We make felt pens and erasers for a big stationery group, and every year the price talks get harder. I want a product of our own to put next to them: a little doodling robot, a paper cup that scribbles over the sheet by itself with felt pens. Plan on 30,000 a year, for children of six and up. It should draw several colours at once in loops that nobody can predict, with no steering. A child should be able to see how it works just by looking, and I'd like it to show what we're good at.

It has to fit our gift box, 120 x 120 mm inside and 160 mm high, with the pens closed for the shelf. Keep it under 140 g with batteries in, and use batteries that any supermarket sells. The supply is 3 V, it should take about 0.6 W while drawing, and one set should last 8 hours. One finger should start and stop it while it stands on the paper, without knocking it over.

Children will hold it still with the power on, so a jam mustn't burn anyone or ruin it. They'll also poke whatever moves, and that mustn't hurt. They shouldn't get at the batteries without a tool, but a parent should be able to change them at the kitchen table. Any pen caps have to meet ISO 11540, in case one gets swallowed. It only has to work indoors, on ordinary drawing paper on a level table.

---

**Making it wander**

The robot has to move itself, and the path should be irregular. Driven wheels are the obvious way. At 40 mm/s a 30 mm wheel turns at about 25 rpm, so a small motor running at 6,000 rpm needs a reduction of some 240:1. That is a gearbox of several stages, and it would draw tidy circles. Shaking the whole body needs no gears. The pens become the legs, and a weight off centre on the motor's shaft does the rest, in full view.

The shaft's direction matters. With an upright shaft the force stays level, so it can unload the nibs only by rocking the robot. Motor and weight would also reach about 160 mm with the pens capped, which leaves no room to spare in the box. With a level shaft the force lifts and pushes in turn, so the nibs grip and slip. The weight also sits 35 mm from the cup's axis, so each sideways push turns the body as well.

I aim for a force of just under twice the robot's weight, so that the nibs skip but stay near the paper. At about 120 g the robot weighs 1.2 N. A 2.7 g weight with its centre 2 mm off the shaft gives, at 6,000 rpm (628 rad/s), 0.0027 x 0.002 x 628² = 2.1 N. Doubling the offset would give 4.3 N, more than three times the robot's weight, and I expect that to hop and fall.

The weight is a 19 x 15 x 8 mm block of our own eraser strip, cut to length and drilled. It is soft, and at speed the block carries only about 0.03 J. It grips a cross-knurled 2 mm shaft through a hole drilled at 1.8 mm, with a drop of glue.

**Motor and seat**

A bought 130-size brushed motor runs free at 8,100 rpm on 3 V and, with the resistance of the whole circuit, stalls at 1.5 mN m. At 6,000 rpm that leaves 1.5 x (1 - 6,000/8,100) = 0.39 mN m, against an estimated need of 0.3. No reducer is needed. The weight's middle overhangs the front bush by 10.4 mm and the bushes are 25.6 mm apart, so the front one carries 2.1 x 36/25.6 = 3.0 N. I keep the motor as far forward as the cup's edge allows; the weight then clears the wall by about 2.5 mm and the nearest pen by more than 9 mm.

The body is a stock 210 ml paper cup, 75 mm over the rim and 82 mm high, closed end up. No general shop curls board, so it is bought. Its bottom is 0.3 mm board, recessed 6 mm, too limp to carry a shaking motor. I glue a 2 mm greyboard disc all over it. Stiffness goes with thickness cubed, so at equal modulus the disc is about 300 times as stiff as the bare board. I estimate its first resonance above 200 Hz, against 100 Hz running. The loaded holder hangs from it too and lowers that figure, so it has to be measured with the holder in. The motor lies on its flat on this deck, with a bead of hot melt along each side.

**Three legs that draw**

Four pens would rock on uneven paper, with one nib idle. Three always stand. Each pen lies on the rim's roll and on the edge of the closed end, which leans it 7.2 degrees and puts the nibs on a 93 mm circle, 120 degrees apart. Two strips of 18 mm PVC tape hold each pen. A moulded clip ring would hold more firmly, but it hides the cup and adds a mould; tape explains itself.

The barrels are 8.2 mm PP tubes, injection moulded, which 90,000 a year justifies. The mould halves part along the pen, so the outside stays straight. The bore tapers 0.55 degrees a side to release its long core, from 6.6 mm at the mouth. A moulded plug closes that end. The 2 mm fibre nib stands on a step inside the nose. If one nib takes the weight and the full shake, 3.3 N on the step's 1.1 mm² or so is 3 MPa. An air groove beside the nib lets air in as ink leaves.

The cap is 0.1 mm tight on the nose's straight land and shuts in both nib and groove. Its eight fins leave air channels past a swallowed cap.

**Batteries low, switch high**

At 0.2 A, AAA cells of about 1.2 Ah would last 6 hours at best. AA cells hold 2.5 Ah, 12.5 hours on paper, and I count on 8 as the voltage sags. Four AA cells would add 46 g and break the mass limit, so two in series it is.

On top of the motor the loaded holder with its guard, 70 g, would sit some 63 mm higher and lift the centre of mass by about 37 mm. Hung inside the cup, it keeps that centre near 85 mm, and the robot should tip only beyond about 14 degrees. The holder is 67 mm long; with its two 1.5 mm pads it ends 5.7 mm inside the rim, and its guard reaches 2.3 mm below the rim. The hook-and-loop pad holds about 15 N against 2 N of weight and shaking, and a foam collar steadies the holder sideways. The pad's own adhesive must hold as much on the cup's PE-coated board, which takes a pull test. The collar is cut 0.5 mm tight on each side. At an estimated 10 kPa on 640 mm², with a friction of 0.4, its grip adds about 2.5 N, which alone would carry the holder's 0.7 N at rest. I set the holder 3 mm off the axis, away from the switch body, which then clears it by 2.5 mm; centred, the two would collide.

The rocker switch snaps into the deck behind the motor. A push along the rocker's middle line lands at least 4 mm inside the triangle of the nibs, and one on its outer edge still 1 mm inside, so it presses the robot down and doesn't tip it.

**A held weight**

The circuit has 4.8 ohm, so a stall on fresh cells draws 3/4.8 = 0.63 A. A resettable fuse, 0.25 A hold and 0.5 A trip, cuts that back. Worn cells may not trip it, but then at most 0.5² x 2.9 = 0.73 W stays in the motor, which I estimate warms it by 30 K. The tripped fuse itself gets hot, so it stands on its legs in the holder's closed end room, with 2.5 mm of air at each face and no glue.

The holder's plastic near the tripped fuse may approach 70 °C by my estimate. Left bare, it could be touched from below and burn a child who keeps hold of it. So a moulded ABS guard, 1 mm thick, covers that end, with 3 mm of air round the holder and 7 mm below it. Air enters through slots in the guard's end and leaves under the collar, and no gap is wider than 5 mm, too narrow for a finger. Two ribs carry the guard on the lid, away from the fuse. They run on to the guard's end wall, since a gap behind them would lock the mould's core in. With 3.2 ohm in the rest of the circuit, no more than 3²/(4 x 3.2) = 0.7 W can reach the fuse. If all of it left through the guard's 35 cm², at 10 W/m²K, the guard would average 20 K above the room. Right opposite the 70 °C plastic, with 14 W/m²K across the gap, I expect 50 x 14/(14 + 10) = 29 K, so about 50 °C.

Leads rise through two holes in the deck, each anchored with hot melt, and the motor's two leads loop out on the side away from the weight. Another bead covers the motor's terminals. The battery socket is glued in the collar, and its leads have a fold of slack so that it reaches out of the cup's mouth during assembly.

**Building and changing cells**

The deck is built on the bench: switch, motor, solder joints, glue, weight. Its socket drops through a window in the cup's bottom, and the deck is glued down. The socket goes into the collar and the collar into the cup. Once the holder's lid is on, the guard slides over the end, and a drop of thin cyanoacrylate, run in between its two ribs, glues it to the lid. The screw goes in last. The closed holder is pushed up through the collar until the pad sticks, and is plugged in. The pens are filled, taped on and capped last.

To change cells, a parent unplugs the holder, pulls it out through the mouth, undoes one M2 screw through a slot in the guard, and slides lid and guard off together.

**Against the brief**

- Box: met. Capped, it is about 142 mm high and fits a 101 mm circle.
- Mass: met, at about 120 g.
- Several colours: met, three.
- Workings in view: met for motor, weight and pens; the batteries are hidden.
- Showing what we make: met, with our pens as legs and our eraser as the weight.
- Supermarket batteries, 3 V: met.
- 0.6 W and 8 hours: 3 V x 0.2 A gives 0.6 W; both to be tested.
- Unpredictable loops without falling: to be tested. This is the largest risk, since paper friction decides it.
- One-finger switch: to be tested. A push on the rocker falls within the nibs, but stopping the robot means pressing it while it moves.
- Jam: not met yet; it needs two changes and then a test. The guard keeps fingers off the holder's hot end and comes away only once the lid's screw is out. At about 50 °C it may still be too warm to hold for many minutes, since skin can burn at 48 °C within ten. Before release it needs more than 3 mm of air behind it, or a second wall. It also keeps some heat in, so the test has to watch the holder as well, whose ABS softens near 90 °C, and the hot melt that anchors the red lead on its end, which softens sooner. Near 70 °C that dab can let go, so it must become epoxy.
- Poking fingers: to be tested. The weight is soft but unguarded.
- Tool for the batteries, change at the table: met.
- ISO 11540: airflow to be tested.
- 30,000 a year: not shown yet. Moulded, die-cut and stock parts suit it, but soldering and taping stay handwork, whose minutes per robot have to be worked out.

Three more weak spots stay open. Only tape carries the cup on its pens, so slow creep needs a test. One soldered twist in the leads above the motor is still bare, at 3 V, and needs a heat-shrink sleeve. The caps need about 25 N, which is firm for a six-year-old; their 0.1 mm press must be eased as far as the seal allows.

design.py (build123d, millimetres) builds the pieces and their assembly, and ends with product, the parts list, where each made piece names the folder of its shop programs. Its other words: bodies: what moves as one, the first standing still; joins: how the copies of a body hold; joints: a tree, each at 0 in the pose drawn; after: joints that move first; holds_by: the pair that keeps a setting, or hand, or load; lifted: off the floor for this move; flexible: thin and springy; cables: drawn only; order: each copy with the way it comes from, and how far; show: about six seconds of the product at work; comes_out: pulls right out; beside: lies by the product; in_place: wound, tied or threaded where it sits; yearly: how many are made in a year; spec: the ratings, loads, sizes and flows of such a product; drives: what moves each axis. Part 1 of 2:

FILE: design.py
"""Doodling robot: an upturned paper cup on three felt pens, shaken along by an eraser on a toy motor."""

from math import acos, asin, atan, atan2, cos, degrees, hypot, radians, sin, tan

from build123d import *


# Cup: a stock 210 ml paper cup, bought as it is sold, closed end up; its own z = 0 is the underside of the rim
RIM_Z = 37  # the rim above the paper
CUP_H = 82
MOUTH_D = 71  # outside of the wall, at the roll
BASE_D = 55  # outside of the wall, at the closed end
BOARD = 0.3
ROLL_D = 2.5
ROLL_GAP = 60  # degrees that the curl stops short of the wall
RECESS = 6  # the bottom lies this far inside the closed end
FOLD_L = 3.5  # the wall's edge, folded in over the bottom's skirt
BOTTOM_R = 0.8  # inside corner between bottom and skirt
SEAM_AZ, SEAM_LAP = 68, 9  # place and width of the lap seam in degrees
WINDOW_L, WINDOW_W, WINDOW_R = 28, 10, 3  # in the bottom, for the switch and its leads

# Deck: a disc of greyboard, glued all over the cup's bottom. It leads the shaking into the wall, and first rings at over 200 Hz, twice the motor's speed
DECK_D, DECK_T = 53, 2  # it passes the wall's fold
LEAD_HOLE_D, LEAD_HOLE_PITCH = 3, 23  # one at each end of the switch

# Rocker switch, size KCD11, in the deck behind the motor: one finger works it from above while the robot stands
SWITCH_R, SWITCH_AZ = 18, 120  # from the cup's axis, and degrees from the motor's shaft; the push falls within the three nibs
BEZEL_L, BEZEL_W, BEZEL_T = 15, 10.5, 1.5
CUT_OUT_L, CUT_OUT_W = 13.7, 8.5  # the switch's cut-out in a 2 mm panel
SWITCH_L, SWITCH_W, SWITCH_DEPTH = 13.2, 8.2, 10.5  # its body
BARB_H, BARB_W, BARB_L = 0.7, 3.6, 5  # its two snap wedges
ROCKER_R, ROCKER_W, ROCKER_TILT, ROCKER_PLAY, PIVOT_D = 5.45, 6.5, 11, 0.15, 1.2
LUG_PITCH, LUG_L, LUG_W, LUG_T = 5, 6, 2.8, 0.8

# Felt pens; a pen's own z = 0 is the point of its nib
PENS = 3  # evenly spaced
RED_AZ = -112  # the red pen, in degrees from +x
PEN_L = 133
PEN_D = 8.2
PEN_BORE, BORE_DRAFT = 6.6, 0.55  # at the mouth, and degrees
NIB_D, NIB_OUT = 2, 4
NIB_L, TAIL_D = 24, 1.2  # the nib is ground down to a tail behind its shoulder
NOSE_L, NOSE_TIP_D, NOSE_D, NOSE_CROWN = 14, 3.6, 7.6, 80
CAP_LAND = 2  # the straight end of the nose, on which the cap seals
NIB_SEAT, NIB_PRESS = 4, 0.2  # the nose grips the nib over this length, by this much
THROAT_D, THROAT_L, CHAMBER_D = 1.3, 1, 2.6  # the step that the nib's shoulder stands on, and the room behind it
VENT_W, VENT_H = 0.6, 0.2  # air groove beside the nib
NOTCH_W, NOTCH_H = 0.8, 1.5  # two notches lead the air on through the ledge
SPIGOT_L = 5  # of the plug in the barrel
SPIGOT_BORE, SPIGOT_DRAFT = 4.8, 0.1  # its hollow, and its draft
PRESS = 0.2  # the plug's rings are this much larger than the barrel's bore
LEAD_IN = 0.3
PLUG_HEAD = 1
RING_W, RING_H = 1.2, 0.15  # the plug's two retaining rings
CORE_D, CORE_Z, LEDGE = 4, 17, 0.6  # the ink core, with air all round it, and the ledge that it stands on

# The pens' caps: on in the pack and between uses; while the robot draws, they stand on the paper behind it
PEN_CAP_L, PEN_CAP_WALL, PEN_CAP_END_BORE = 22, 0.9, 4
PEN_CAP_PRESS = 0.1  # on the nose's land: on and off with about 25 N
FINS, FIN_D, FIN_L, FIN_W, FIN_DRAFT = 8, 11, 12, 0.9, 0.6  # grip, and a way for air past a swallowed cap (ISO 11540)
CAPS_Y, CAPS_PITCH = 72, 14

# Tape, from the roll: two strips to a pen, laid square to it, so that their ends dip; each reaches so many degrees round the cup to either side of its pen
TAPE_W, TAPE_T = 18, 0.15
UPPER_Z, LOWER_Z = 86, 47  # lower edges on the pen, above the paper
TAPE_DIP = 5  # the most that an end lies lower
LONG_UPPER, LONG_LOWER = (66, 50), (68, 55)  # on the red pen
SHORT_UPPER, SHORT_LOWER = (36, 48), (33, 48)  # on the two rear pens
END_SLANT = 6  # degrees by which a strip's lower corners fall short
WRAP = 54  # degrees that the tape hugs the pen to each side
CREASE_R = 3  # where it is pressed down on the cup

# Motor, size 130 with a long shaft; its own z is the shaft, z = 0 the can's front, and its flats face y
MOTOR_AZ = -40  # the shaft, in degrees from +x
MOTOR_FRONT = 24.5  # from the cup's axis
MOTOR_D, MOTOR_FLATS, MOTOR_L = 20.1, 15.1, 25
CAN_L, CAN_WALL, CAN_R = 20, 0.5, 1.2
BOSS_D, BOSS_H = 6.1, 1.6
SHAFT_D, SHAFT_OUT = 2, 13
KNURL_D, KNURL_L, KNURL_DEPTH, KNURL_TEETH, KNURL_RINGS = 2.15, 6, 0.15, 8, 4  # a cross knurl, which keys rubber and glue both ways
MOTOR_RPM = 6000  # under the weight's load, on fresh cells
SHAFT_PLAY = 0.04
TAB_W, TAB_L = 2.5, 2  # the can's two tabs that hold the end cap
STOP_W, STOP_L = 2.5, 1  # a pressed stop in each round side, ahead of its magnet
CAP_WALL, CAP_SPIGOT = 1.2, 1.5
CAP_BOSS_D, CAP_BOSS_H = 10, 2
BUSH_D, BUSH_L = 5.1, 2
MAGNET_BORE, MAGNET_W, MAGNET_Z, MAGNET_L = 13.4, 11, -15, 13
MAGNET_EDGE = 5  # from the shaft to the faces that the magnets' spring bears on; it keeps the spring outside their bore
KEEPER_D = 0.7  # wire of the magnets' spring, whose legs stand 3 further apart when free
ROTOR_D, ROTOR_Z, ROTOR_L = 12.8, -13, 9  # laminated core
POLES, POLE_W, POLE_ARC, SHOE_T, HUB_D = 3, 2, 100, 0.9, 4.2
INSULATOR_T = 0.4
COIL_T, COIL_FROM, COIL_TO = 1.5, 2.2, 4.8  # winding depth, and its reach along a pole
SLEEVE_D, WASHER_D, WASHER_T, END_PLAY = 3.4, 4.5, 0.3, 0.15
COMMUTATOR_D, COMMUTATOR_Z, COMMUTATOR_L, SEGMENT_GAP = 4, -23.8, 5, 0.5
BRUSH_Z, BRUSH_W, BRUSH_T, BRUSH_SET = -22, 2, 0.15, 0.2
TAG_X, TAG_HOLE = 6, 1  # the terminals' eyes
BLOCK_H, BLOCK_L, BRUSH_TIP = 0.8, 3.5, 2  # the block between the terminals, and a leaf's reach past the shaft
RISER_D, FLANGE_T, RISER_W, RISER_T = 6, 0.8, 1.4, 0.3  # the commutator's flange, and the tags over it
BEAD_L, BEAD_H, BEAD_CROWN = 16, 5, 6  # hot melt along each side of the can
BEAD_ROOT, BEAD_FOOT = 6, 13.5  # its inner and outer edge, from the shaft
COVER_W, COVER_L, COVER_H = 17.5, 5, 2.2  # hot melt over the terminals: it insulates them and grips both leads

# Weight: 2.7 g of eraser, 2 mm off centre; at 6,000 rpm it pulls with 2.1 N, under twice what the robot weighs, so that the nibs skip but stay near the paper
WEIGHT_L, WEIGHT_W, WEIGHT_T, WEIGHT_R = 19, 15, 8, 0.8
ECCENTRIC = 2  # from the shaft to the weight's middle
ENGAGED = 6.5  # length of shaft in the weight
WEIGHT_HOLE = 1.8  # the rubber stretches 19% over the knurl
WEIGHT_ANGLE = 25  # from hanging plumb

# Holder for two IEC LR6 (AA) cells; its own x runs along the cells to the leads, z from its back to its lid
HOLDER_L, HOLDER_W, HOLDER_H, HOLDER_WALL = 67, 35, 18.5, 1.5
HOLDER_AT = (-2.5, -3)  # its middle from the cup's axis, along and across the motor's shaft; it balances motor, weight and switch
BAY_L, BULKHEAD, CELL_PITCH = 55, 1, 15.8
CELL_D, CELL_L, PIP_D, PIP_H = 14.3, 50.3, 5.1, 1.2
CELL_MAX_D = 14.5  # the thickest LR6 of IEC 60086-2, which cradles and lid take
CRADLE_T, CRADLE_PITCH, CELL_PLAY = 1.2, 30, 0.1
PLATE_T, PLATE_W, TAG_W, POCKET_T = 0.3, 9, 2, 0.8  # contacts, and the wall that holds their bridge
SPRING_D, SPRING_TIP_D, SPRING_WIRE, SPRING_TURNS = 8, 3.5, 0.6, 3  # conical, 9 long when free
LID_T, LID_PLAY = 1.8, 0.1
SCREW_X, SCREW_D, SCREW_L, SCREW_PITCH = 28, 2, 6, 0.4  # the lid's countersunk screw, M2 to ISO 7046
SCREW_HEAD_D, SCREW_CLEARANCE, SCREW_BOSS_D = 3.8, 2.2, 5
PAD_L, PAD_W, PAD_T = 25, 16, 1.5  # each half of the hook-and-loop pad; the pair holds about 15 N against 2 N of weight and shaking
COLLAR_Z, COLLAR_T, COLLAR_R = 60, 6, 1  # foam between the holder and the cup's wall, and its corners
COLLAR_SQUEEZE = 0.2  # on the wall, at its upper edge; glue fills the taper below
COLLAR_GRIP = 0.5  # on each side of the holder and of the socket

# Resettable fuse, a radial PTC disc, shut in the holder's end room. It runs hot once tripped, so it stands on its legs, with air all round and no glue
FUSE_D, FUSE_T = 7.4, 3
FUSE_AIR, FUSE_LID_AIR = 2.5, 1.4  # from its faces to bulkhead and end wall, and from its rim to the lid
LEG_D, LEG_PITCH, LEG_L = 0.5, 5.1, 8.5  # its legs, from the disc's centre

# Guard over the holder's end, which the tripped fuse heats. It keeps fingers off, and air rises between it and the holder
GUARD_X, GUARD_T, GUARD_DRAFT = 20, 1, 0.5  # its open end on the holder's x, just below the collar; its wall; and degrees
GUARD_AIR, GUARD_END = 3, 7  # air round the holder, and below it, where the leads bend
GUARD_RIB_Y, GUARD_RIB_PITCH, GUARD_RIB_W = -9, 8, 4  # two ribs that stand on the lid, away from the fuse
GUARD_SLOT = 5  # width of the slots for the leads and for the screwdriver
GUARD_VENTS, GUARD_VENT_PITCH, GUARD_VENT_W = 5, 7, 3  # in its end

# Keyed two-pole connector of the RCY kind: the socket stands in the collar, the plug is on the holder's leads
SOCKET_X, SOCKET_Z = 23, 54  # its mouth, from the cup's axis and above the paper
SOCKET_L, SOCKET_W, SOCKET_T = 18, 7, 4.5
JACK_L, JACK_W, JACK_T, JACK_IN, JACK_KEY, POLE_PITCH = 15, 5.2, 2.7, 7, 0.8, 2.5  # the plug, its length in the socket, and its two cut corners

# Leads, 24 AWG
WIRE_D = 1.3
DAB_D, DAB_H = 6, 2.5  # hot melt that anchors a lead in its hole
LEAD_R = 5  # the bend of the holder's red lead toward the plug
SLACK_AT, SLACK_TOP, SLACK_R = 22, 94, 7.5  # the fold in the socket's leads: from the cup's axis, above the paper, and its bends
SPLICE_AT, SPLICE_RISE = (3.5, -5, 135), 20  # where the two bared ends meet, and how steeply they stand
SPLICE_L, SPLICE_TURNS, STRAND_D = 7.5, 3, 0.5

# Sizes that follow from these
TAPER = atan((MOUTH_D - BASE_D) / 2 / (CUP_H - ROLL_D / 2))  # the wall's lean, in radians
ROLL_AT = (MOUTH_D / 2 + (ROLL_D / 2 - BOARD) / cos(TAPER), ROLL_D / 2)  # centre of the curl
FOLD_R = 1.5 * BOARD
DECK_H = CUP_H - RECESS
BARREL_TOP = PEN_L - PLUG_HEAD
DRILL_POINT = WEIGHT_HOLE / 2 / tan(radians(59))
DECK_Z = RIM_Z + DECK_H + DECK_T
SHAFT_Z = DECK_Z + MOTOR_FLATS / 2
TERMINAL_Y = MOTOR_FLATS / 2 + BRUSH_T + WIRE_D / 2
BLOCK_W = COMMUTATOR_D - 2 * BRUSH_SET - BRUSH_T
SHOULDER_Z = NIB_OUT + NIB_SEAT
CHAMBER_Z = SHOULDER_Z + THROAT_L
FLOOR_R = PEN_BORE / 2 - (BARREL_TOP - SPIGOT_L - CORE_Z) * tan(radians(BORE_DRAFT))  # the barrel's bore at the ledge
FRONT_BUSH_Z, REAR_BUSH_Z = BOSS_H - CAN_WALL - BUSH_L, CAN_WALL - MOTOR_L - CAP_BOSS_H
BAY_X = HOLDER_WALL - HOLDER_L / 2  # the closed end of the cells' bay
CELL_Z = HOLDER_H - LID_T - CELL_PLAY - CELL_MAX_D / 2
SPRING_L = BAY_L - 2 * PLATE_T - CELL_L
ROOM_X = BAY_X + BAY_L + BULKHEAD  # where the end room begins
FUSE_X, FUSE_Z = ROOM_X + FUSE_AIR + FUSE_T / 2, HOLDER_H - LID_T - FUSE_LID_AIR - FUSE_D / 2  # the middle of its disc
TAG_Z, TAG_END = CELL_Z - 3, FUSE_X + TAG_W / 2  # the contacts' tags in that room
FUSE_Y = (CELL_PITCH + PLATE_T + LEG_D + LEG_PITCH) / 2  # one leg lies against the plus tag
PLUS_Y, MINUS_Y = FUSE_Y + LEG_PITCH / 2, -CELL_PITCH / 2  # where the two leads leave the holder's end
COLLAR_WINDOWS = [(at, length - 2 * COLLAR_GRIP, width - 2 * COLLAR_GRIP) for at, length, width in ((HOLDER_AT, HOLDER_W, HOLDER_H), ((SOCKET_X, 0), SOCKET_T, SOCKET_W))]
ON_SWITCH = Rot(0, 0, SWITCH_AZ) * Pos(SWITCH_R, 0, 0) * Rot(0, 0, -90)  # the switch's place on the deck


def wall_r(h):
    """The outside of the cup's wall, h above its rim."""
    return BASE_D / 2 + (CUP_H - h) * tan(TAPER)


COLLAR_D = 2 * (wall_r(COLLAR_Z + COLLAR_T - RIM_Z) - BOARD + COLLAR_SQUEEZE)
# Each pen lies on the rim's roll and on the fold at the closed end
FOLD_AT = (wall_r(CUP_H - FOLD_R) - FOLD_R / cos(TAPER), CUP_H - FOLD_R)
RUN, RISE = ROLL_AT[0] - FOLD_AT[0], FOLD_AT[1] - ROLL_AT[1]
LEAN = atan2(RUN, RISE) + asin((ROLL_D / 2 - FOLD_R) / hypot(RUN, RISE))


def pen_r(z):
    """A pen's axis from the cup's axis, z above the paper."""
    return ROLL_AT[0] + (ROLL_D + PEN_D) / 2 / cos(LEAN) + (RIM_Z + ROLL_AT[1] - z) * tan(LEAN)


def polar(r, angle, centre=(0, 0)):
    return centre[0] + r * cos(radians(angle)), centre[1] + r * sin(radians(angle))


ON_BASE = (Align.CENTER, Align.CENTER, Align.MIN)
# A section through the cup: x is square to the wall from its outside, y runs up the wall from the fold's centre
WALL_SECTION = Plane(Vector(FOLD_AT[0], 0, FOLD_AT[1]) + Vector(cos(TAPER), 0, sin(TAPER)) * FOLD_R,
                     x_dir=(cos(TAPER), 0, sin(TAPER)), z_dir=(0, -1, 0))
WALL_L = (RISE + (ROLL_D / 2 - BOARD + FOLD_R) * sin(TAPER)) / cos(TAPER)  # from the fold to the curl


def make_cup_wall():
    curl = (ROLL_D / 2 - BOARD, -WALL_L)
    with BuildPart() as wall:
        with BuildSketch(WALL_SECTION):
            with Locations(curl):
                Circle(ROLL_D / 2)
                Circle(ROLL_D / 2 - BOARD, mode=Mode.SUBTRACT)
            Polygon(curl, polar(ROLL_D, 180 - ROLL_GAP, curl), polar(ROLL_D, 180, curl), align=None, mode=Mode.SUBTRACT)
            with Locations((-FOLD_R, 0)):
                Circle(FOLD_R)
                Circle(FOLD_R - BOARD, mode=Mode.SUBTRACT)
                Rectangle(2 * FOLD_R, FOLD_R, align=(Align.CENTER, Align.MAX), mode=Mode.SUBTRACT)
            Rectangle(BOARD, WALL_L, align=(Align.MAX, Align.MAX))
            with Locations((-2 * BOARD, 0)):
                Rectangle(BOARD, FOLD_L, align=(Align.MAX, Align.MAX))
        revolve(axis=Axis.Z)
        with BuildSketch(WALL_SECTION):  # the inner ply of the lap seam
            with Locations((-BOARD, -RECESS - BOARD)):
                Rectangle(BOARD, WALL_L - RECESS - BOARD, align=(Align.MAX, Align.MAX))
        revolve(axis=Axis.Z, revolution_arc=SEAM_LAP)
    return wall.part


def make_cup_bottom():
    """Its own z = 0 is the face that carries the deck."""
    skirt = RECESS - FOLD_R
    outer = [wall_r(DECK_H + h) - BOARD / cos(TAPER) for h in (-BOARD, skirt)]
    inner = [wall_r(DECK_H + h) - 2 * BOARD / cos(TAPER) for h in (0, skirt)]
    with BuildPart() as bottom:
        with BuildSketch(Plane.XZ) as section:
            Polygon((0, -BOARD), (outer[0], -BOARD), (outer[1], skirt), (inner[1], skirt), (inner[0], 0), (0, 0), align=None)
            fillet(section.vertices().sort_by_distance((outer[0], -BOARD, 0))[0], BOTTOM_R + BOARD)
            fillet(section.vertices().sort_by_distance((inner[0], 0, 0))[0], BOTTOM_R)
        revolve(axis=Axis.Z)
        with BuildSketch(), Locations(ON_SWITCH):
            RectangleRounded(WINDOW_L, WINDOW_W, WINDOW_R)
        extrude(amount=-BOARD, mode=Mode.SUBTRACT)
    return bottom.part


def make_deck():
    with BuildPart() as deck:
        with BuildSketch():
            Circle(DECK_D / 2)
            with Locations(ON_SWITCH):
                Rectangle(CUT_OUT_L, CUT_OUT_W, mode=Mode.SUBTRACT)  # takes the KCD11 rocker switch
                with GridLocations(LEAD_HOLE_PITCH, 0, 2, 1):
                    Circle(LEAD_HOLE_D / 2, mode=Mode.SUBTRACT)
        extrude(amount=DECK_T)
    return deck.part


def nose_bore():
    """The nib's seat as (r, z), from its lead-in to the throat behind the step."""
    seat = (NIB_D - NIB_PRESS) / 2
    return [(seat + LEAD_IN / 2, NIB_OUT), (seat, NIB_OUT + LEAD_IN), (seat, SHOULDER_Z), (THROAT_D / 2, SHOULDER_Z), (THROAT_D / 2, CHAMBER_Z)]


def barrel_bore():
    """The hollow of a barrel as (r, z), from the throat to the mouth."""
    return [(CHAMBER_D / 2, CHAMBER_Z), (FLOOR_R - LEDGE, CORE_Z), (FLOOR_R, CORE_Z), (PEN_BORE / 2, BARREL_TOP - SPIGOT_L), (PEN_BORE / 2, BARREL_TOP)]


def air_groove():
    """Beside the nib: air enters here as the ink leaves."""
    with BuildPart(mode=Mode.PRIVATE) as groove:
        with Locations((0, 0, NIB_OUT)):
            Box(NIB_D / 2 + VENT_H, VENT_W, CHAMBER_Z - NIB_OUT, align=(Align.MIN, Align.CENTER, Align.MIN))
    return groove.part


def air_notches():
    """Under the ink core: they join the room round and behind it to the air groove."""
    with BuildPart(mode=Mode.PRIVATE) as notches:
        with BuildSketch(Plane.XY.offset(CORE_Z)):
            Circle(FLOOR_R)
            Rectangle(PEN_BORE, NOTCH_W, mode=Mode.INTERSECT)
        extrude(amount=-NOTCH_H)
    return notches.part


def make_barrel():
    step = NIB_OUT + NOSE_L
    tip, land = (NOSE_TIP_D / 2, NIB_OUT), (NOSE_D / 2, step - CAP_LAND)
    with BuildPart() as barrel:
        with BuildSketch(Plane.XZ):
            with BuildLine():
                RadiusArc(tip, land, -NOSE_CROWN)
                Polyline(land, (NOSE_D / 2, step), (PEN_D / 2, step), (PEN_D / 2, BARREL_TOP), *barrel_bore()[::-1], *nose_bore()[::-1], tip)
            make_face()
        revolve(axis=Axis.Z)
        add(air_groove(), mode=Mode.SUBTRACT)
        add(air_notches(), mode=Mode.SUBTRACT)
    return barrel.part


def make_pen_cap():
    """Its own z = 0 is the mouth, which stops on the barrel's step. It shuts in the nib and the air groove."""
    seat, end = (NOSE_D - PEN_CAP_PRESS) / 2, PEN_CAP_END_BORE / 2
    floor, crown = (end, PEN_CAP_L - PEN_CAP_WALL), (end + PEN_CAP_WALL, PEN_CAP_L)
    straight = CAP_LAND + 1
    with BuildPart() as cap:
        with BuildSketch(Plane.XZ) as section:
            Polygon((seat + LEAD_IN / 2, 0), (seat + PEN_CAP_WALL + 0.05, 0), (seat + PEN_CAP_WALL, straight), crown, (0, PEN_CAP_L), (0, floor[1]), floor,
                    (seat, straight), (seat, LEAD_IN), align=None)
            fillet(section.vertices().sort_by_distance(floor)[0], PEN_CAP_WALL / 2)
            fillet(section.vertices().sort_by_distance(crown)[0], 1.5 * PEN_CAP_WALL)
        revolve(axis=Axis.Z)
        with BuildPart(mode=Mode.PRIVATE) as fin:
            root, run_out = seat + PEN_CAP_WALL / 2, (seat + end + PEN_CAP_WALL) / 2
            for z, inner, outer in ((0, root, FIN_D / 2), (FIN_L, run_out, root + PEN_CAP_WALL / 2)):
                with BuildSketch(Plane.XY.offset(z)), Locations((inner, 0)):
                    Rectangle(outer - inner, FIN_W - 2 * z * tan(radians(FIN_DRAFT)), align=(Align.MIN, Align.CENTER))
            loft(ruled=True)
        with PolarLocations(0, FINS):
            add(fin.part)
    return cap.part


def make_plug():
    """Its own z = 0 is the shoulder that seats on the barrel. The spigot has two retaining rings, and its hollow centres the ink core."""
    ring, last = (PEN_BORE + PRESS) / 2, 2 * LEAD_IN - SPIGOT_L
    floor, crown = (SPIGOT_BORE / 2 - SPIGOT_DRAFT, 0), (PEN_D / 2, PLUG_HEAD)
    with BuildPart() as plug:
        with BuildSketch(Plane.XZ) as section:
            Polygon((SPIGOT_BORE / 2, -SPIGOT_L), (ring - LEAD_IN, -SPIGOT_L), (ring, last), (ring, last + RING_W), (ring - RING_H, last + RING_W + LEAD_IN),
                    (ring - RING_H, -RING_W - LEAD_IN), (ring, -RING_W), (ring, 0), (PEN_D / 2, 0), crown, (0, PLUG_HEAD), (0, 0), floor, align=None)
            fillet([section.vertices().sort_by_distance(corner)[0] for corner in (floor, crown)], PLUG_HEAD / 2)
        revolve(axis=Axis.Z)
    return plug.part


def make_nib():
    """Its shoulder stands on the step in the nose, which sets how far it stands out and bears the robot."""
    with BuildPart() as nib:
        with Locations((0, 0, NIB_D / 2)):
            Sphere(NIB_D / 2)
            Cylinder(NIB_D / 2, SHOULDER_Z - NIB_D / 2, align=ON_BASE)
            Cylinder(TAIL_D / 2, NIB_L - NIB_D / 2, align=ON_BASE)
        chamfer(nib.edges().sort_by(Axis.Z)[-1], LEAD_IN)
    return nib.part


def make_ink_core():
    with BuildPart() as core:
        Cylinder(CORE_D / 2, BARREL_TOP - CORE_Z, align=ON_BASE)
        chamfer(core.edges().sort_by(Axis.Z)[-1], PLUG_HEAD / 2)
        Cylinder(TAIL_D / 2, NIB_L - CORE_Z, align=ON_BASE, mode=Mode.SUBTRACT)  # pierced by the nib
    return core.part


def crease_angle(z):
    """Degrees round the cup from a pen to where its tape lands on the wall, z above the paper."""
    return WRAP - degrees(acos((pen_r(z) * cos(radians(WRAP)) + PEN_D / 2 + CREASE_R) / (wall_r(z - RIM_Z) + CREASE_R)))


def tape_path(z, reach, lift):
    """The tape's way over wall, crease, flank and pen at height z: arcs as three points, flanks as two. lift: 0 for its sticky face."""
    wall, pen, land = wall_r(z - RIM_Z), (pen_r(z), 0), crease_angle(z)
    crease = polar(wall + CREASE_R, land)

    def side(end, way):
        flank = [polar(PEN_D / 2 + lift, WRAP, pen), polar(CREASE_R - lift, WRAP + 180, crease)]
        hollow = [polar(CREASE_R - lift, a + 180, crease) for a in (WRAP, (WRAP + land) / 2, land)]
        stuck = [polar(wall + lift, a) for a in (land, (land + end) / 2, end)]
        return [[(x, way * y) for x, y in run] for run in (flank, hollow, stuck)]

    hug = [polar(PEN_D / 2 + lift, -WRAP, pen), polar(PEN_D / 2 / cos(LEAN) + lift, 0, pen), polar(PEN_D / 2 + lift, WRAP, pen)]
    return [run[::-1] for run in side(reach[0], -1)[::-1]] + [hug] + side(reach[1], 1)


def tape_strip(low, reach):
    """A strip over a pen that stands toward +x, at its height above the paper."""
    with BuildPart() as strip:
        for z, ends in ((low - TAPE_DIP, [a - END_SLANT for a in reach]), (low + TAPE_W, reach)):
            inner, outer = tape_path(z, ends, 0), tape_path(z, ends, TAPE_T)
            with BuildSketch(Plane.XY.offset(z)):
                with BuildLine():
                    for run in inner + outer:
                        Line(*run) if len(run) == 2 else ThreePointArc(*run)
                    Line(inner[0][0], outer[0][0])
                    Line(inner[-1][-1], outer[-1][-1])
                make_face()
        loft(ruled=True)
        with Locations(Location((pen_r(low) + PEN_D / 2, 0, low), (0, -degrees(LEAN), 0))):
            Box(2 * MOUTH_D, 2 * MOUTH_D, TAPE_W, align=ON_BASE, mode=Mode.INTERSECT)
    return strip.part


def make_long_upper_tape():
    return tape_strip(UPPER_Z, LONG_UPPER)


def make_long_lower_tape():
    return tape_strip(LOWER_Z, LONG_LOWER)


def make_short_upper_tape():
    return tape_strip(UPPER_Z, SHORT_UPPER)


def make_short_lower_tape():
    return tape_strip(LOWER_Z, SHORT_LOWER)


def make_weight():
    """A length of eraser strip. Its own z is the shaft, and z = 0 its face toward the motor."""
    with BuildPart() as weight:
        with BuildSketch(Plane.YZ.offset(ECCENTRIC)):
            with Locations((0, WEIGHT_T / 2)):
                RectangleRounded(WEIGHT_W, WEIGHT_T, WEIGHT_R)
        extrude(amount=WEIGHT_L / 2, both=True)
        Cylinder(WEIGHT_HOLE / 2, ENGAGED, align=ON_BASE, mode=Mode.SUBTRACT)  # grips the motor's knurled 2 mm shaft
        with Locations((0, 0, ENGAGED)):
            Cone(WEIGHT_HOLE / 2, 0, DRILL_POINT, align=ON_BASE, mode=Mode.SUBTRACT)
        Cone(WEIGHT_HOLE / 2 + LEAD_IN, 0, WEIGHT_HOLE / 2 + LEAD_IN, align=ON_BASE, mode=Mode.SUBTRACT)
    return weight.part


def make_pad():
    with BuildPart() as pad:
        Box(PAD_L, PAD_W, PAD_T, align=ON_BASE)
    return pad.part


def make_holder_collar():
    """Its own z is the cup's axis. The holder slides through it, and the socket stands in it."""
    with BuildPart() as collar:
        with BuildSketch():
            Circle(COLLAR_D / 2)
            for at, length, width in COLLAR_WINDOWS:
                with Locations(at):
                    RectangleRounded(length, width, COLLAR_R, mode=Mode.SUBTRACT)
        extrude(amount=COLLAR_T)
    return collar.part


def make_end_guard():
    """In the holder's own frame. It slides off with the lid that it is glued to; its two side slots run out at the open end, clear of leads and screw."""
    end, through = HOLDER_L / 2 + GUARD_END, 2 * (GUARD_AIR + GUARD_T)
    with BuildPart() as guard:
        for stop, air, mode in ((end + GUARD_T, GUARD_AIR + GUARD_T, Mode.ADD), (end, GUARD_AIR, Mode.SUBTRACT)):
            for x in (GUARD_X, stop):
                grown = 2 * (air - (x - GUARD_X) * tan(radians(GUARD_DRAFT)))
                with BuildSketch(Plane.YZ.offset(x)), Locations((0, HOLDER_H / 2)):
                    RectangleRounded(HOLDER_W + grown, HOLDER_H + grown, air)
            loft(ruled=True, mode=mode)
        with Locations((GUARD_X, GUARD_RIB_Y, HOLDER_H)), GridLocations(0, GUARD_RIB_PITCH, 1, 2):
            Box(end - GUARD_X, GUARD_RIB_W, GUARD_AIR + GUARD_T / 2, align=(Align.MIN, Align.CENTER, Align.MIN))
        with Locations((GUARD_X, HOLDER_W / 2, HOLDER_H / 2 + HOLDER_AT[1])):  # for the leads, level with the socket
            Box(end - GUARD_X, through, GUARD_SLOT, align=(Align.MIN, Align.MIN, Align.CENTER), mode=Mode.SUBTRACT)
        with Locations((GUARD_X, 0, HOLDER_H)):  # for the lid's screw
            Box(SCREW_X + GUARD_SLOT / 2 - GUARD_X, GUARD_SLOT, through, align=(Align.MIN, Align.CENTER, Align.MIN), mode=Mode.SUBTRACT)
        with Locations((end, 0, HOLDER_H / 2)), GridLocations(0, GUARD_VENT_PITCH, 1, GUARD_VENTS):
            Box(3 * GUARD_T, GUARD_VENT_W, HOLDER_H, mode=Mode.SUBTRACT)
    return guard.part


def make_motor_bead():
    """In the motor's own frame, midway along the can."""
    deck = -MOTOR_FLATS / 2
    foot, top = (BEAD_FOOT, deck), (BEAD_ROOT + 2, deck + BEAD_H)
    with BuildPart() as bead:
        with BuildSketch():
            with BuildLine():
                Polyline(top, (BEAD_ROOT, top[1]), (BEAD_ROOT, deck), foot)
                RadiusArc(foot, top, -BEAD_CROWN)
            make_face()
            add(motor_outline(0), mode=Mode.SUBTRACT)
        extrude(amount=BEAD_L / 2, both=True)
    return bead.part


def make_terminal_bead():
    """In the motor's own frame, at the brushes."""
    flat = MOTOR_FLATS / 2
    with BuildPart() as bead:
        with Locations((0, flat, 0)):
            Box(COVER_W, 2 * COVER_H, COVER_L)
        fillet(bead.edges(), 0.6 * COVER_H)
        extrude(motor_outline(0), COVER_L, both=True, mode=Mode.SUBTRACT)
        with Locations((0, flat, 0)):  # round the end cap's block and the two terminals
            Box(BLOCK_W, 2 * BLOCK_H, BLOCK_L, mode=Mode.SUBTRACT)
            Box(2 * TAG_X + 3 * TAG_HOLE, BRUSH_T, BRUSH_W, align=(Align.CENTER, Align.MIN, Align.CENTER), mode=Mode.SUBTRACT)
        with Locations((0, TERMINAL_Y, TAG_HOLE / 2)), GridLocations(2 * TAG_X, 0, 2, 1):  # round the leads
            Cylinder(WIRE_D / 2 + 0.05, COVER_L, align=(Align.CENTER, Align.CENTER, Align.MAX), mode=Mode.SUBTRACT)
    return bead.part


def make_lead_dab():
    with BuildPart() as dab:
        Cylinder(DAB_D / 2, DAB_H, align=ON_BASE)
        fillet(dab.edges().sort_by(Axis.Z)[-1], 0.8 * DAB_H)
        Hole(WIRE_D / 2)
    return dab.part


def make_holder_dab():
    """On the holder's end, round the red lead as it bends toward +y. It keeps a pull on that lead off the fuse."""
    with BuildPart() as dab:
        Cylinder(DAB_D / 2, DAB_H, align=ON_BASE)
        fillet(dab.edges().sort_by(Axis.Z)[-1], 0.8 * DAB_H)
        with Locations(Location((0, LEAD_R, 0), (0, 90, 0))):
            Torus(LEAD_R, WIRE_D / 2 + 0.05, mode=Mode.SUBTRACT)
    return dab.part


# The motor, bought whole; its inside is that of the usual three-pole toy motor


def motor_outline(z, inset=0):
    """The can's flat-sided section at z, less a wall."""
    with BuildSketch(Plane.XY.offset(z)) as outline:
        Circle(MOTOR_D / 2 - inset)
        Rectangle(MOTOR_D, MOTOR_FLATS - 2 * inset, mode=Mode.INTERSECT)
        fillet(outline.vertices(), 2 - inset / 2)
    return outline.sketch


def can_tabs():
    with BuildPart(mode=Mode.PRIVATE) as tabs:
        with BuildSketch(Plane.XY.offset(-CAN_L)):
            Circle(MOTOR_D / 2)
            Circle(MOTOR_D / 2 - CAN_WALL, mode=Mode.SUBTRACT)
            Rectangle(MOTOR_D + 1, TAB_W, mode=Mode.INTERSECT)
        extrude(amount=-TAB_L)
        with BuildSketch(Plane.XY.offset(-CAN_L - TAB_L)):  # the ends are bent in behind the cap's ledges
            Circle(MOTOR_D / 2)
            Circle(MOTOR_D / 2 - 2 * CAN_WALL, mode=Mode.SUBTRACT)
            Rectangle(MOTOR_D + 1, TAB_W, mode=Mode.INTERSECT)
        extrude(amount=-CAN_WALL)
    return tabs.part


def make_motor_can():
    with BuildPart() as can:
        extrude(motor_outline(0), -CAN_L)
        fillet(can.faces().sort_by(Axis.Z)[-1].edges(), CAN_R)
        extrude(motor_outline(-CAN_WALL, CAN_WALL), -CAN_L, mode=Mode.SUBTRACT)
        Cylinder(BOSS_D / 2, BOSS_H, align=ON_BASE)
        fillet(can.faces().sort_by(Axis.Z)[-1].edges(), CAN_WALL)
        with Locations((0, 0, FRONT_BUSH_Z)):
            Cylinder(BUSH_D / 2, BUSH_L, align=ON_BASE, mode=Mode.SUBTRACT)
        Cylinder(SLEEVE_D / 2, BOSS_H, align=ON_BASE, mode=Mode.SUBTRACT)
        with PolarLocations(MOTOR_D / 2, 2), Locations((0, 0, MAGNET_Z + MAGNET_L)):  # the magnets' stops, pressed in
            with Locations((-1.5 * CAN_WALL, 0, 0)):
                Box(2 * CAN_WALL, STOP_W + 2 * CAN_WALL, STOP_L + CAN_WALL, align=ON_BASE)
            with Locations((0, 0, 0.6 * CAN_WALL)):
                Box(2.4 * CAN_WALL, STOP_W, STOP_L, align=ON_BASE, mode=Mode.SUBTRACT)
        add(can_tabs())
    return can.part


def make_motor_end_cap():
    with BuildPart() as cap:
        extrude(motor_outline(-CAN_L), CAN_L - MOTOR_L)
        fillet(cap.faces().sort_by(Axis.Z)[0].edges(), 0.6)
        extrude(motor_outline(-CAN_L, CAN_WALL), CAP_SPIGOT)
        extrude(motor_outline(CAP_WALL - MOTOR_L - 0.4, CAN_WALL + CAP_WALL), MOTOR_L, mode=Mode.SUBTRACT)
        with Locations((0, 0, -MOTOR_L - CAP_BOSS_H)):
            Cylinder(CAP_BOSS_D / 2, CAP_BOSS_H, align=ON_BASE)
        fillet(cap.faces().sort_by(Axis.Z)[0].edges(), 0.5)
        with Locations((0, 0, REAR_BUSH_Z)):
            Cylinder(BUSH_D / 2, 2 * BUSH_L, align=ON_BASE, mode=Mode.SUBTRACT)
        with Locations((0, 0, -MOTOR_L)):
            Cylinder(SLEEVE_D / 2, 4 * CAP_BOSS_H, mode=Mode.SUBTRACT)
        with Locations((0, MOTOR_FLATS / 2, BRUSH_Z)):  # the block between the two terminals
            Box(BLOCK_W, 2 * BLOCK_H, BLOCK_L)
        with GridLocations(COMMUTATOR_D + BRUSH_T - 2 * BRUSH_SET, 0, 2, 1), Locations((0, MOTOR_FLATS / 2, BRUSH_Z)):
            Box(BRUSH_T, 6, BRUSH_W, mode=Mode.SUBTRACT)  # the brushes' grooves
        add(can_tabs(), mode=Mode.SUBTRACT)
    return cap.part


def make_motor_bush():
    with BuildPart() as bush:
        Cylinder(BUSH_D / 2, BUSH_L, align=ON_BASE)
        Hole((SHAFT_D + SHAFT_PLAY) / 2)
    return bush.part


def make_motor_magnet():
    with BuildPart() as magnet:
        with BuildSketch(Plane.XY.offset(MAGNET_Z)):
            Circle(MOTOR_D / 2 - CAN_WALL)
            Circle(MAGNET_BORE / 2, mode=Mode.SUBTRACT)
            with Locations((MAGNET_EDGE, 0)):
                Rectangle(MOTOR_D, MAGNET_W, align=(Align.MIN, Align.CENTER), mode=Mode.INTERSECT)
        extrude(amount=MAGNET_L)
    return magnet.part


def make_motor_magnet_spring():
    """A wire U that wedges the two magnets apart."""
    x, y = MAGNET_EDGE - KEEPER_D / 2, MAGNET_W / 2 - 0.1
    with BuildPart() as spring:
        with BuildLine() as wire:
            FilletPolyline((-x, y, MAGNET_Z + MAGNET_L - 1), (-x, y, MAGNET_Z - 2), (x, y, MAGNET_Z - 2), (x, y, MAGNET_Z + MAGNET_L - 1), radius=1.5)
        with BuildSketch(Plane(wire.line @ 0, z_dir=wire.line % 0)):
            Circle(KEEPER_D / 2)
        sweep()
    return spring.part


def make_motor_brush():
    """Leaf and terminal in one strip; it is drawn into the commutator that it presses on."""
    x, y = COMMUTATOR_D / 2 - BRUSH_SET, MOTOR_FLATS / 2
    with BuildPart() as brush:
        with BuildSketch(Plane.XY):
            Polygon((x, -BRUSH_TIP), (x + BRUSH_T, -BRUSH_TIP), (x + BRUSH_T, y), (TAG_X + 1.5 * TAG_HOLE, y), (TAG_X + 1.5 * TAG_HOLE, y + BRUSH_T), (x, y + BRUSH_T), align=None)
        extrude(amount=BRUSH_W / 2, both=True)
        with Locations(Location((TAG_X, y, 0), (90, 0, 0))):
            Cylinder(TAG_HOLE / 2, 1, mode=Mode.SUBTRACT)
    return brush.part


def make_motor_shaft():
    with BuildPart() as shaft:
        with Locations((0, 0, -MOTOR_L - CAP_BOSS_H)):
            Cylinder(SHAFT_D / 2, MOTOR_L + CAP_BOSS_H + SHAFT_OUT, align=ON_BASE)
        chamfer(shaft.edges().filter_by(GeomType.CIRCLE), 0.2)
        with BuildSketch(Plane.XY.offset(SHAFT_OUT - ENGAGED + LEAD_IN)):
            Circle(KNURL_D / 2)
        extrude(amount=KNURL_L)
        with Locations((0, 0, SHAFT_OUT - ENGAGED + LEAD_IN + KNURL_L / 2)):
            with PolarLocations(KNURL_D / 2, KNURL_TEETH):
                Cylinder(KNURL_DEPTH, KNURL_L, mode=Mode.SUBTRACT)
            with Locations(*[(0, 0, (k - (KNURL_RINGS - 1) / 2) * KNURL_L / (KNURL_RINGS + 1)) for k in range(KNURL_RINGS)]):
                Cylinder(KNURL_D, 2 * KNURL_DEPTH, mode=Mode.SUBTRACT)
                Cylinder(KNURL_D / 2 - KNURL_DEPTH - 0.01, 2 * KNURL_DEPTH)
    return shaft.part


def lamination(z):
    with BuildSketch(Plane.XY.offset(z)) as sheet:
        Circle(ROTOR_D / 2)
        Circle(ROTOR_D / 2 - SHOE_T, mode=Mode.SUBTRACT)
        with PolarLocations(0, POLES):
            Polygon((0, 0), polar(ROTOR_D, POLE_ARC / 2), polar(ROTOR_D, 360 / POLES - POLE_ARC / 2), align=None, mode=Mode.SUBTRACT)
            Rectangle(ROTOR_D / 2 - SHOE_T / 2, POLE_W, align=(Align.MIN, Align.CENTER))
        Circle(HUB_D / 2)
        Circle(SHAFT_D / 2, mode=Mode.SUBTRACT)
    return sheet.sketch


def make_motor_rotor_core():
    with BuildPart() as core:
        extrude(lamination(ROTOR_Z), ROTOR_L)
    return core.part


INSULATOR_L = FRONT_BUSH_Z - END_PLAY - WASHER_T - ROTOR_Z - ROTOR_L  # from the core to the front washer


def make_motor_insulator():
    with BuildPart() as insulator:
        extrude(lamination(0), INSULATOR_T)
        Cylinder(SLEEVE_D / 2, INSULATOR_L, align=ON_BASE)
        Hole(SHAFT_D / 2)
    return insulator.part


def make_motor_coil():
    high = ROTOR_L + 2 * INSULATOR_T
    with BuildPart() as coil:
        with BuildSketch(Plane.YZ.offset(COIL_FROM)):
            with Locations((0, ROTOR_Z + ROTOR_L / 2)):
                RectangleRounded(POLE_W + 2 * COIL_T, high + 2 * COIL_T, COIL_T)
                Rectangle(POLE_W, high, mode=Mode.SUBTRACT)
        extrude(amount=COIL_TO - COIL_FROM)
    return coil.part


def make_motor_commutator_hub():
    foot, top = REAR_BUSH_Z + BUSH_L + END_PLAY + WASHER_T, ROTOR_Z - INSULATOR_L
    with BuildPart() as hub:
        with Locations((0, 0, foot)):
            Cylinder(SLEEVE_D / 2, top - foot, align=ON_BASE)
        with Locations((0, 0, COMMUTATOR_Z + COMMUTATOR_L)):
            Cylinder(RISER_D / 2, FLANGE_T, align=ON_BASE)
        Hole(SHAFT_D / 2, depth=-foot)
    return hub.part


def make_motor_segment():
    """It stands midway between two poles, so that a brush changes segments as a pole faces the middle of a magnet."""
    half = 180 / POLES - degrees(SEGMENT_GAP / COMMUTATOR_D)
    with BuildPart() as segment:
        with BuildSketch(Plane.XY.offset(COMMUTATOR_Z)):
            Circle(COMMUTATOR_D / 2)
            Circle(SLEEVE_D / 2, mode=Mode.SUBTRACT)
            Polygon((0, 0), polar(COMMUTATOR_D * 2, -half), polar(COMMUTATOR_D * 2, half), align=None, mode=Mode.INTERSECT)
        extrude(amount=COMMUTATOR_L)
        with BuildSketch(Plane.XZ):  # the riser, which reaches over the hub's flange and joins two coils, in delta
            x, z = RISER_D / 2, COMMUTATOR_Z + COMMUTATOR_L
            root = (COMMUTATOR_D + SLEEVE_D) / 4
            Polygon((root, z - RISER_T), (x + RISER_T, z - RISER_T), (x + RISER_T, ROTOR_Z), (x, ROTOR_Z), (x, z), (root, z), align=None)
        extrude(amount=RISER_W / 2, both=True)
    return segment.part


def make_motor_washer():
    with BuildPart() as washer:
        Cylinder(WASHER_D / 2, WASHER_T, align=ON_BASE)
        Hole(SHAFT_D / 2)
    return washer.part


# The rocker switch, bought whole; its own z = 0 is the deck's face, and its off end lies at -x


def make_switch_housing():
    with BuildPart() as housing:
        Box(BEZEL_L, BEZEL_W, BEZEL_T, align=ON_BASE)
        fillet(housing.edges().filter_by(Axis.Z), 1)
        chamfer(housing.faces().sort_by(Axis.Z)[-1].edges(), 0.5)
        with Locations((0, 0, -SWITCH_DEPTH)):
            Box(SWITCH_L, SWITCH_W, SWITCH_DEPTH, align=ON_BASE)
        with BuildSketch(Plane.XZ):  # the wedges spring out under the deck
            Polygon((SWITCH_L / 2, -DECK_T), (SWITCH_L / 2 + BARB_H, -DECK_T), (SWITCH_L / 2, -DECK_T - BARB_L), align=None)
            mirror(about=Plane.YZ)
        extrude(amount=BARB_W / 2, both=True)
        with Locations((0, 0, BEZEL_T)):  # the rocker's well
            Box(2 * (ROCKER_R + ROCKER_PLAY), ROCKER_W + 2 * ROCKER_PLAY, 2 * ROCKER_R, mode=Mode.SUBTRACT)
        with Locations(Location((0, 0, BEZEL_T / 2), (90, 0, 0))):
            Cylinder(PIVOT_D / 2 + 0.05, SWITCH_W - 0.5, mode=Mode.SUBTRACT)
        with Locations(*[(x, 0, -SWITCH_DEPTH - LUG_L) for x in (0, LUG_PITCH)]):
            Box(LUG_T, LUG_W, LUG_L, align=ON_BASE)
    return housing.part


def make_switch_rocker():
    """Its own y is the pivot."""
    hollow, keel = 1, -2
    end = hollow + ROCKER_R * tan(radians(ROCKER_TILT))
    with BuildPart() as rocker:
        with BuildSketch(Plane.XZ):
            Circle(ROCKER_R)
            Polygon((0, hollow), (-ROCKER_R, end), (-ROCKER_R, keel), (ROCKER_R, keel), (ROCKER_R, end), align=None, mode=Mode.INTERSECT)
        extrude(amount=ROCKER_W / 2, both=True)
        Cylinder(PIVOT_D / 2, SWITCH_W - 0.6, rotation=(90, 0, 0))
    return rocker.part


# The connector, bought; its contacts stay undrawn, and its own z = 0 is the socket's mouth


def keyed_section(z, play):
    with BuildSketch(Plane.XY.offset(z)) as section:
        Rectangle(JACK_T + 2 * play, JACK_W + 2 * play)
        chamfer(section.vertices().group_by(Axis.X)[-1], JACK_KEY)
    return section.sketch


def make_socket():
    with BuildPart() as socket:
        Box(SOCKET_T, SOCKET_W, SOCKET_L, align=ON_BASE)
        chamfer(socket.edges(), LEAD_IN)
        extrude(keyed_section(0, 0.05), JACK_IN, mode=Mode.SUBTRACT)
    return socket.part


def make_battery_plug():
    with BuildPart() as plug:
        extrude(keyed_section(JACK_IN, 0), -JACK_L)
        chamfer(plug.faces().sort_by(Axis.Z)[-1].edges(), LEAD_IN)
    return plug.part


# The battery holder, bought whole, and its cells. It hangs in the cup by a hook-and-loop pad, steadied by the collar.
# To change the cells it is unplugged, pulled out through the mouth and unscrewed on the table


def lid_section(play):
    """The lid's dovetail, from the closed end of the bay."""
    with BuildSketch(Plane((BAY_X + play, 0, HOLDER_H), x_dir=(0, 1, 0), z_dir=(1, 0, 0))) as dovetail:
        foot, top = HOLDER_W / 2 - 0.7 - play, HOLDER_W / 2 - HOLDER_WALL - play
        Polygon((foot, -LID_T), (top, 0), (-top, 0), (-foot, -LID_T), align=None)
    return dovetail.sketch


def make_holder_case():
    wide = HOLDER_W - 2 * HOLDER_WALL
    from_corner = (Align.MIN, Align.CENTER, Align.MIN)
    with BuildPart() as case:
        Box(HOLDER_L, HOLDER_W, HOLDER_H, align=ON_BASE)
        fillet(case.edges().filter_by(Axis.Z), HOLDER_WALL)
        fillet(case.faces().sort_by(Axis.Z)[0].edges(), 0.8)
        with Locations((BAY_X, 0, HOLDER_WALL)):
            Box(BAY_L, wide, HOLDER_H, align=from_corner, mode=Mode.SUBTRACT)
        with Locations((ROOM_X, 0, HOLDER_WALL)):  # the end room
            Box(-BAY_X - ROOM_X, wide, HOLDER_H, align=from_corner, mode=Mode.SUBTRACT)
        with Locations((SCREW_X, 0, HOLDER_WALL)):  # the screw's boss
            Cylinder(SCREW_BOSS_D / 2, HOLDER_H - HOLDER_WALL, align=ON_BASE)
        with Locations((SCREW_X, 0, HOLDER_H)):
            Hole(SCREW_D / 2, SCREW_L + 2)
        with Locations((BAY_X, 0, HOLDER_WALL)):  # the pocket that the bridge is pushed into, open toward both cells
            Box(PLATE_T + POCKET_T, wide, CELL_Z + PLATE_W / 2 - HOLDER_WALL, align=from_corner)
        with Locations((BAY_X, 0, CELL_Z - PLATE_W / 2)):
            Box(PLATE_T, CELL_PITCH + PLATE_W, PLATE_W, align=from_corner, mode=Mode.SUBTRACT)
            with GridLocations(0, CELL_PITCH, 1, 2):
                Box(PLATE_T + POCKET_T, PLATE_W, PLATE_W, align=from_corner, mode=Mode.SUBTRACT)
        with Locations((BAY_X + SPRING_L, 0, HOLDER_WALL)):  # the rib between the cells
            Box(BAY_L - 2 * SPRING_L, CELL_PITCH - CELL_MAX_D - 2 * CELL_PLAY, CELL_D / 2 + 2, align=from_corner)
        with Locations((BAY_X + BAY_L / 2, 0, HOLDER_WALL)), GridLocations(CRADLE_PITCH, 0, 2, 1):
            Box(CRADLE_T, wide, CELL_Z - HOLDER_WALL, align=ON_BASE)
        with Locations(*[Location((BAY_X + BAY_L / 2, side * CELL_PITCH / 2, CELL_Z), (0, 90, 0)) for side in (-1, 1)]):
            Cylinder(CELL_MAX_D / 2 + CELL_PLAY / 2, CRADLE_PITCH + 2 * CRADLE_T, mode=Mode.SUBTRACT)
        extrude(lid_section(0), HOLDER_L, mode=Mode.SUBTRACT)
        with Locations((ROOM_X, 0, TAG_Z)), GridLocations(0, CELL_PITCH, 1, 2):  # slits for the contacts' tags
            Box(2 * BULKHEAD, PLATE_T, TAG_W, mode=Mode.SUBTRACT)
        with Locations(*[Location((HOLDER_L / 2, y, TAG_Z), (0, 90, 0)) for y in (PLUS_Y, MINUS_Y)]):
            Cylinder(WIRE_D / 2 + 0.05, 4 * HOLDER_WALL, mode=Mode.SUBTRACT)
    return case.part


def make_holder_lid():
    with BuildPart() as lid:
        extrude(lid_section(LID_PLAY), HOLDER_L - HOLDER_WALL - LID_PLAY)
        with Locations((-HOLDER_L / 3, 0, HOLDER_H)), GridLocations(2, 0, 5, 1):  # grip for the thumb
            Box(0.8, HOLDER_W / 2, 0.8, mode=Mode.SUBTRACT)
        with Locations((SCREW_X, 0, HOLDER_H)):
            CounterSinkHole(SCREW_CLEARANCE / 2, SCREW_HEAD_D / 2, counter_sink_angle=90)
    return lid.part


def make_lid_screw():
    """Its own z = 0 is the top of its head."""
    down = (Align.CENTER, Align.CENTER, Align.MAX)
    with BuildPart() as screw:
        Cylinder(SCREW_D / 2, SCREW_L, align=down)
        chamfer(screw.edges().sort_by(Axis.Z)[0], SCREW_PITCH / 2)
        Cone(SCREW_D / 2, SCREW_HEAD_D / 2, (SCREW_HEAD_D - SCREW_D) / 2, align=down)
        with PolarLocations(0, 2, angular_range=180):  # cross recess
            Box(SCREW_D, SCREW_D / 4, SCREW_D / 3, align=down, mode=Mode.SUBTRACT)
    return screw.part


def make_holder_spring():
    """As the cell squeezes it; its own x = 0 is the plate that it is riveted to."""
    high = SPRING_L - SPRING_WIRE
    with BuildPart() as spring:
        with BuildLine():
            coil = Helix(high / SPRING_TURNS, high, SPRING_D / 2, center=(SPRING_WIRE / 2, 0, CELL_Z), direction=(1, 0, 0),
                         cone_angle=-degrees(atan((SPRING_D - SPRING_TIP_D) / 2 / high)))
        with BuildSketch(Plane(coil @ 0, z_dir=coil % 0)):
            Circle(SPRING_WIRE / 2)
        sweep(is_frenet=True)
    return spring.part


def make_holder_bridge():
    """Joins the two cells in series at the closed end."""
    with BuildPart() as bridge:
        with Locations((BAY_X + PLATE_T / 2, 0, CELL_Z)):
            Box(PLATE_T, CELL_PITCH + PLATE_W, PLATE_W)
    return bridge.part


def make_holder_contact():
    """A plate on the bulkhead, with a tag through it into the end room."""
    x = BAY_X + BAY_L
    with BuildPart() as contact:
        with Locations((x - PLATE_T / 2, 0, CELL_Z)):
            Box(PLATE_T, PLATE_W, PLATE_W)
        with Locations(((x + TAG_END) / 2, 0, TAG_Z)):
            Box(TAG_END - x, PLATE_T, TAG_W)
    return contact.part


def make_cell():
    with BuildPart() as cell:
        Cylinder(CELL_D / 2, CELL_L - PIP_H, align=ON_BASE)
        chamfer(cell.edges().filter_by(GeomType.CIRCLE), 0.4)
        Cylinder(PIP_D / 2, CELL_L, align=ON_BASE)
    return cell.part


def make_fuse():
    """It lies on z = 0, with its legs toward +y."""
    with BuildPart() as fuse:
        Cylinder(FUSE_D / 2, FUSE_T, align=ON_BASE)
        fillet(fuse.edges().filter_by(GeomType.CIRCLE), FUSE_T / 4)
        with BuildSketch(Plane.XZ):
            with Locations((0, FUSE_T / 2)), GridLocations(LEG_PITCH, 0, 2, 1):
                Circle(LEG_D / 2)
        extrude(amount=-LEG_L)
    return fuse.part


def make_splice():
    """Two bared lead ends, twisted together along z and soldered."""
    with BuildPart() as splice:
        with BuildSketch() as strands:
            with GridLocations(0.8 * STRAND_D, 0, 2, 1):
                Circle(STRAND_D / 2)
        add(Solid.extrude_linear_with_rotation(strands.face(), (0, 0, 0), (0, 0, SPLICE_L), 360 * SPLICE_TURNS))
    return splice.part

# Places
DECK = Rot(0, 0, MOTOR_AZ)  # x along the motor's shaft
PEN_TURNS = [Rot(0, 0, RED_AZ + k * 360 / PENS) for k in range(PENS)]  # red, green, blue
RED, GREEN, BLUE = PEN_PLACES = [turn * Pos(pen_r(NIB_D / 2), 0, NIB_D / 2) * Rot(0, -degrees(LEAN), 0) * Pos(0, 0, -NIB_D / 2) for turn in PEN_TURNS]
MOTOR = DECK * Location(Plane((MOTOR_FRONT, 0, SHAFT_Z), x_dir=(0, 1, 0), z_dir=(1, 0, 0)))
ROTOR = MOTOR * Rot(0, 0, -90 - WEIGHT_ANGLE)
SWITCH = DECK * Pos(0, 0, DECK_Z) * ON_SWITCH
HOLDER_TOP = RIM_Z + DECK_H - BOARD - 2 * PAD_T
HOLDER = DECK * Location(Plane((*HOLDER_AT, HOLDER_TOP - HOLDER_L / 2), x_dir=(0, 0, -1), z_dir=(0, -1, 0))) * Pos(0, 0, -HOLDER_H / 2)
PLUS_CELL = HOLDER * Pos(BAY_X + PLATE_T, CELL_PITCH / 2, 0)  # from its spring on the bridge
MINUS_CELL = HOLDER * Pos(BAY_X + BAY_L - PLATE_T, -CELL_PITCH / 2, 0) * Rot(0, 0, 180)  # from its spring on the minus contact
FUSE = HOLDER * Location(Plane((FUSE_X - FUSE_T / 2, FUSE_Y, FUSE_Z), x_dir=(0, -1, 0), z_dir=(1, 0, 0)))
SOCKET = DECK * Pos(SOCKET_X, 0, SOCKET_Z)
SPLICE = Pos(SPLICE_AT) * Rot(0, 90 - SPLICE_RISE, 0)

if __name__ == "__main__":
    barrel, plug, nib, ink_core, pen_cap = make_barrel(), make_plug(), make_nib(), make_ink_core(), make_pen_cap()
    short_upper, short_lower = make_short_upper_tape(), make_short_lower_tape()
    bush, magnet, brush, washer = make_motor_bush(), make_motor_magnet(), make_motor_brush(), make_motor_washer()
    insulator, coil, segment = make_motor_insulator(), make_motor_coil(), make_motor_segment()
    spring, cell, bead, dab = make_holder_spring(), make_cell(), make_motor_bead(), make_lead_dab()
    pad, contact = make_pad(), make_holder_contact()
    assembly = Compound(children=[
        Pos(0, 0, RIM_Z) * Rot(0, 0, SEAM_AZ) * make_cup_wall(),  # Cup wall-1
        DECK * Pos(0, 0, RIM_Z + DECK_H) * make_cup_bottom(),  # Cup bottom-1
        RED * barrel,  # Red barrel-1
        GREEN * barrel,  # Green barrel-1
        BLUE * barrel,  # Blue barrel-1
        RED * nib,  # Red nib-1
        GREEN * nib,  # Green nib-1
        BLUE * nib,  # Blue nib-1
        RED * Pos(0, 0, CORE_Z) * ink_core,  # Red ink core-1
        GREEN * Pos(0, 0, CORE_Z) * ink_core,  # Green ink core-1
        BLUE * Pos(0, 0, CORE_Z) * ink_core,  # Blue ink core-1
        *[pen * Pos(0, 0, BARREL_TOP) * plug for pen in PEN_PLACES],  # End plug
        Pos(-CAPS_PITCH, CAPS_Y, 0) * pen_cap,  # Red cap-1
        Pos(0, CAPS_Y, 0) * pen_cap,  # Green cap-1
        Pos(CAPS_PITCH, CAPS_Y, 0) * pen_cap,  # Blue cap-1
        PEN_TURNS[0] * make_long_upper_tape(),  # Long upper tape-1
        PEN_TURNS[0] * make_long_lower_tape(),  # Long lower tape-1
        *[turn * short_upper for turn in PEN_TURNS[1:]],  # Short upper tape
        *[turn * short_lower for turn in PEN_TURNS[1:]],  # Short lower tape
        DECK * Pos(0, 0, DECK_Z - DECK_T) * make_deck(),  # Motor deck-1
        SWITCH * make_switch_housing(),  # Rocker switch housing-1
        SWITCH * Pos(0, 0, BEZEL_T / 2) * Rot(0, -ROCKER_TILT, 0) * make_switch_rocker(),  # Switch rocker-1
        MOTOR * make_motor_can(),  # Motor can-1
        MOTOR * make_motor_end_cap(),  # Motor end cap-1
        *[MOTOR * Pos(0, 0, z) * bush for z in (FRONT_BUSH_Z, REAR_BUSH_Z)],  # Motor bush
        *[MOTOR * Rot(0, 0, a) * magnet for a in (0, 180)],  # Motor magnet
        MOTOR * make_motor_magnet_spring(),  # Motor magnet spring-1
        *[MOTOR * Pos(0, 0, BRUSH_Z) * Rot(0, a, 0) * brush for a in (0, 180)],  # Motor brush
        *[MOTOR * Pos(0, 0, -CAN_L / 2) * Rot(0, a, 0) * bead for a in (0, 180)],  # Motor bead
        MOTOR * Pos(0, 0, BRUSH_Z) * make_terminal_bead(),  # Terminal bead-1
        ROTOR * make_motor_shaft(),  # Motor shaft-1
        ROTOR * make_motor_rotor_core(),  # Motor rotor core-1
        ROTOR * Pos(0, 0, ROTOR_Z + ROTOR_L) * insulator,  # Motor insulator-1
        ROTOR * Pos(0, 0, ROTOR_Z) * Rot(180, 0, 0) * insulator,  # Motor insulator-2
        *[ROTOR * Rot(0, 0, k * 360 / POLES) * coil for k in range(POLES)],  # Motor coil
        ROTOR * make_motor_commutator_hub(),  # Motor commutator hub-1
        *[ROTOR * Rot(0, 0, (k + 0.5) * 360 / POLES) * segment for k in range(POLES)],  # Motor commutator segment
        *[ROTOR * Pos(0, 0, z) * washer for z in (ROTOR_Z + ROTOR_L + INSULATOR_L, REAR_BUSH_Z + BUSH_L + END_PLAY)],  # Motor thrust washer
        ROTOR * Pos(0, 0, SHAFT_OUT - ENGAGED) * make_weight(),  # Eccentric weight-1
        DECK * Pos(*HOLDER_AT, HOLDER_TOP + PAD_T) * pad,  # Hook pad-1
        DECK * Pos(*HOLDER_AT, HOLDER_TOP) * pad,  # Loop pad-1
        DECK * Pos(0, 0, COLLAR_Z) * make_holder_collar(),  # Holder collar-1
        SOCKET * make_socket(),  # Battery socket-1
        SOCKET * make_battery_plug(),  # Battery plug-1
        HOLDER * make_holder_case(),  # Battery holder case-1
        HOLDER * make_holder_lid(),  # Battery holder lid-1
        HOLDER * make_end_guard(),  # End guard-1
        HOLDER * Pos(SCREW_X, 0, HOLDER_H) * make_lid_screw(),  # Lid screw-1
        HOLDER * make_holder_bridge(),  # Bridge contact-1
        HOLDER * Pos(0, CELL_PITCH / 2, 0) * contact,  # Plus contact-1
        HOLDER * Pos(0, MINUS_Y, 0) * contact,  # Minus contact-1
        *[bay * spring for bay in (PLUS_CELL, MINUS_CELL)],  # Contact spring
        *[bay * Pos(SPRING_L, 0, CELL_Z) * Rot(0, 90, 0) * cell for bay in (PLUS_CELL, MINUS_CELL)],  # AA cell
        FUSE * make_fuse(),  # Resettable fuse-1
        HOLDER * Pos(HOLDER_L / 2, PLUS_Y, TAG_Z) * Rot(0, 90, 0) * make_holder_dab(),  # Holder dab-1
        *[SWITCH * Pos(end * LEAD_HOLE_PITCH / 2, 0, 0) * dab for end in (1, -1)],  # Lead dab
        SPLICE * make_splice(),  # Twisted splice-1
    ])


def point(place, x, y, z):
    return list((place * Pos(x, y, z)).position)
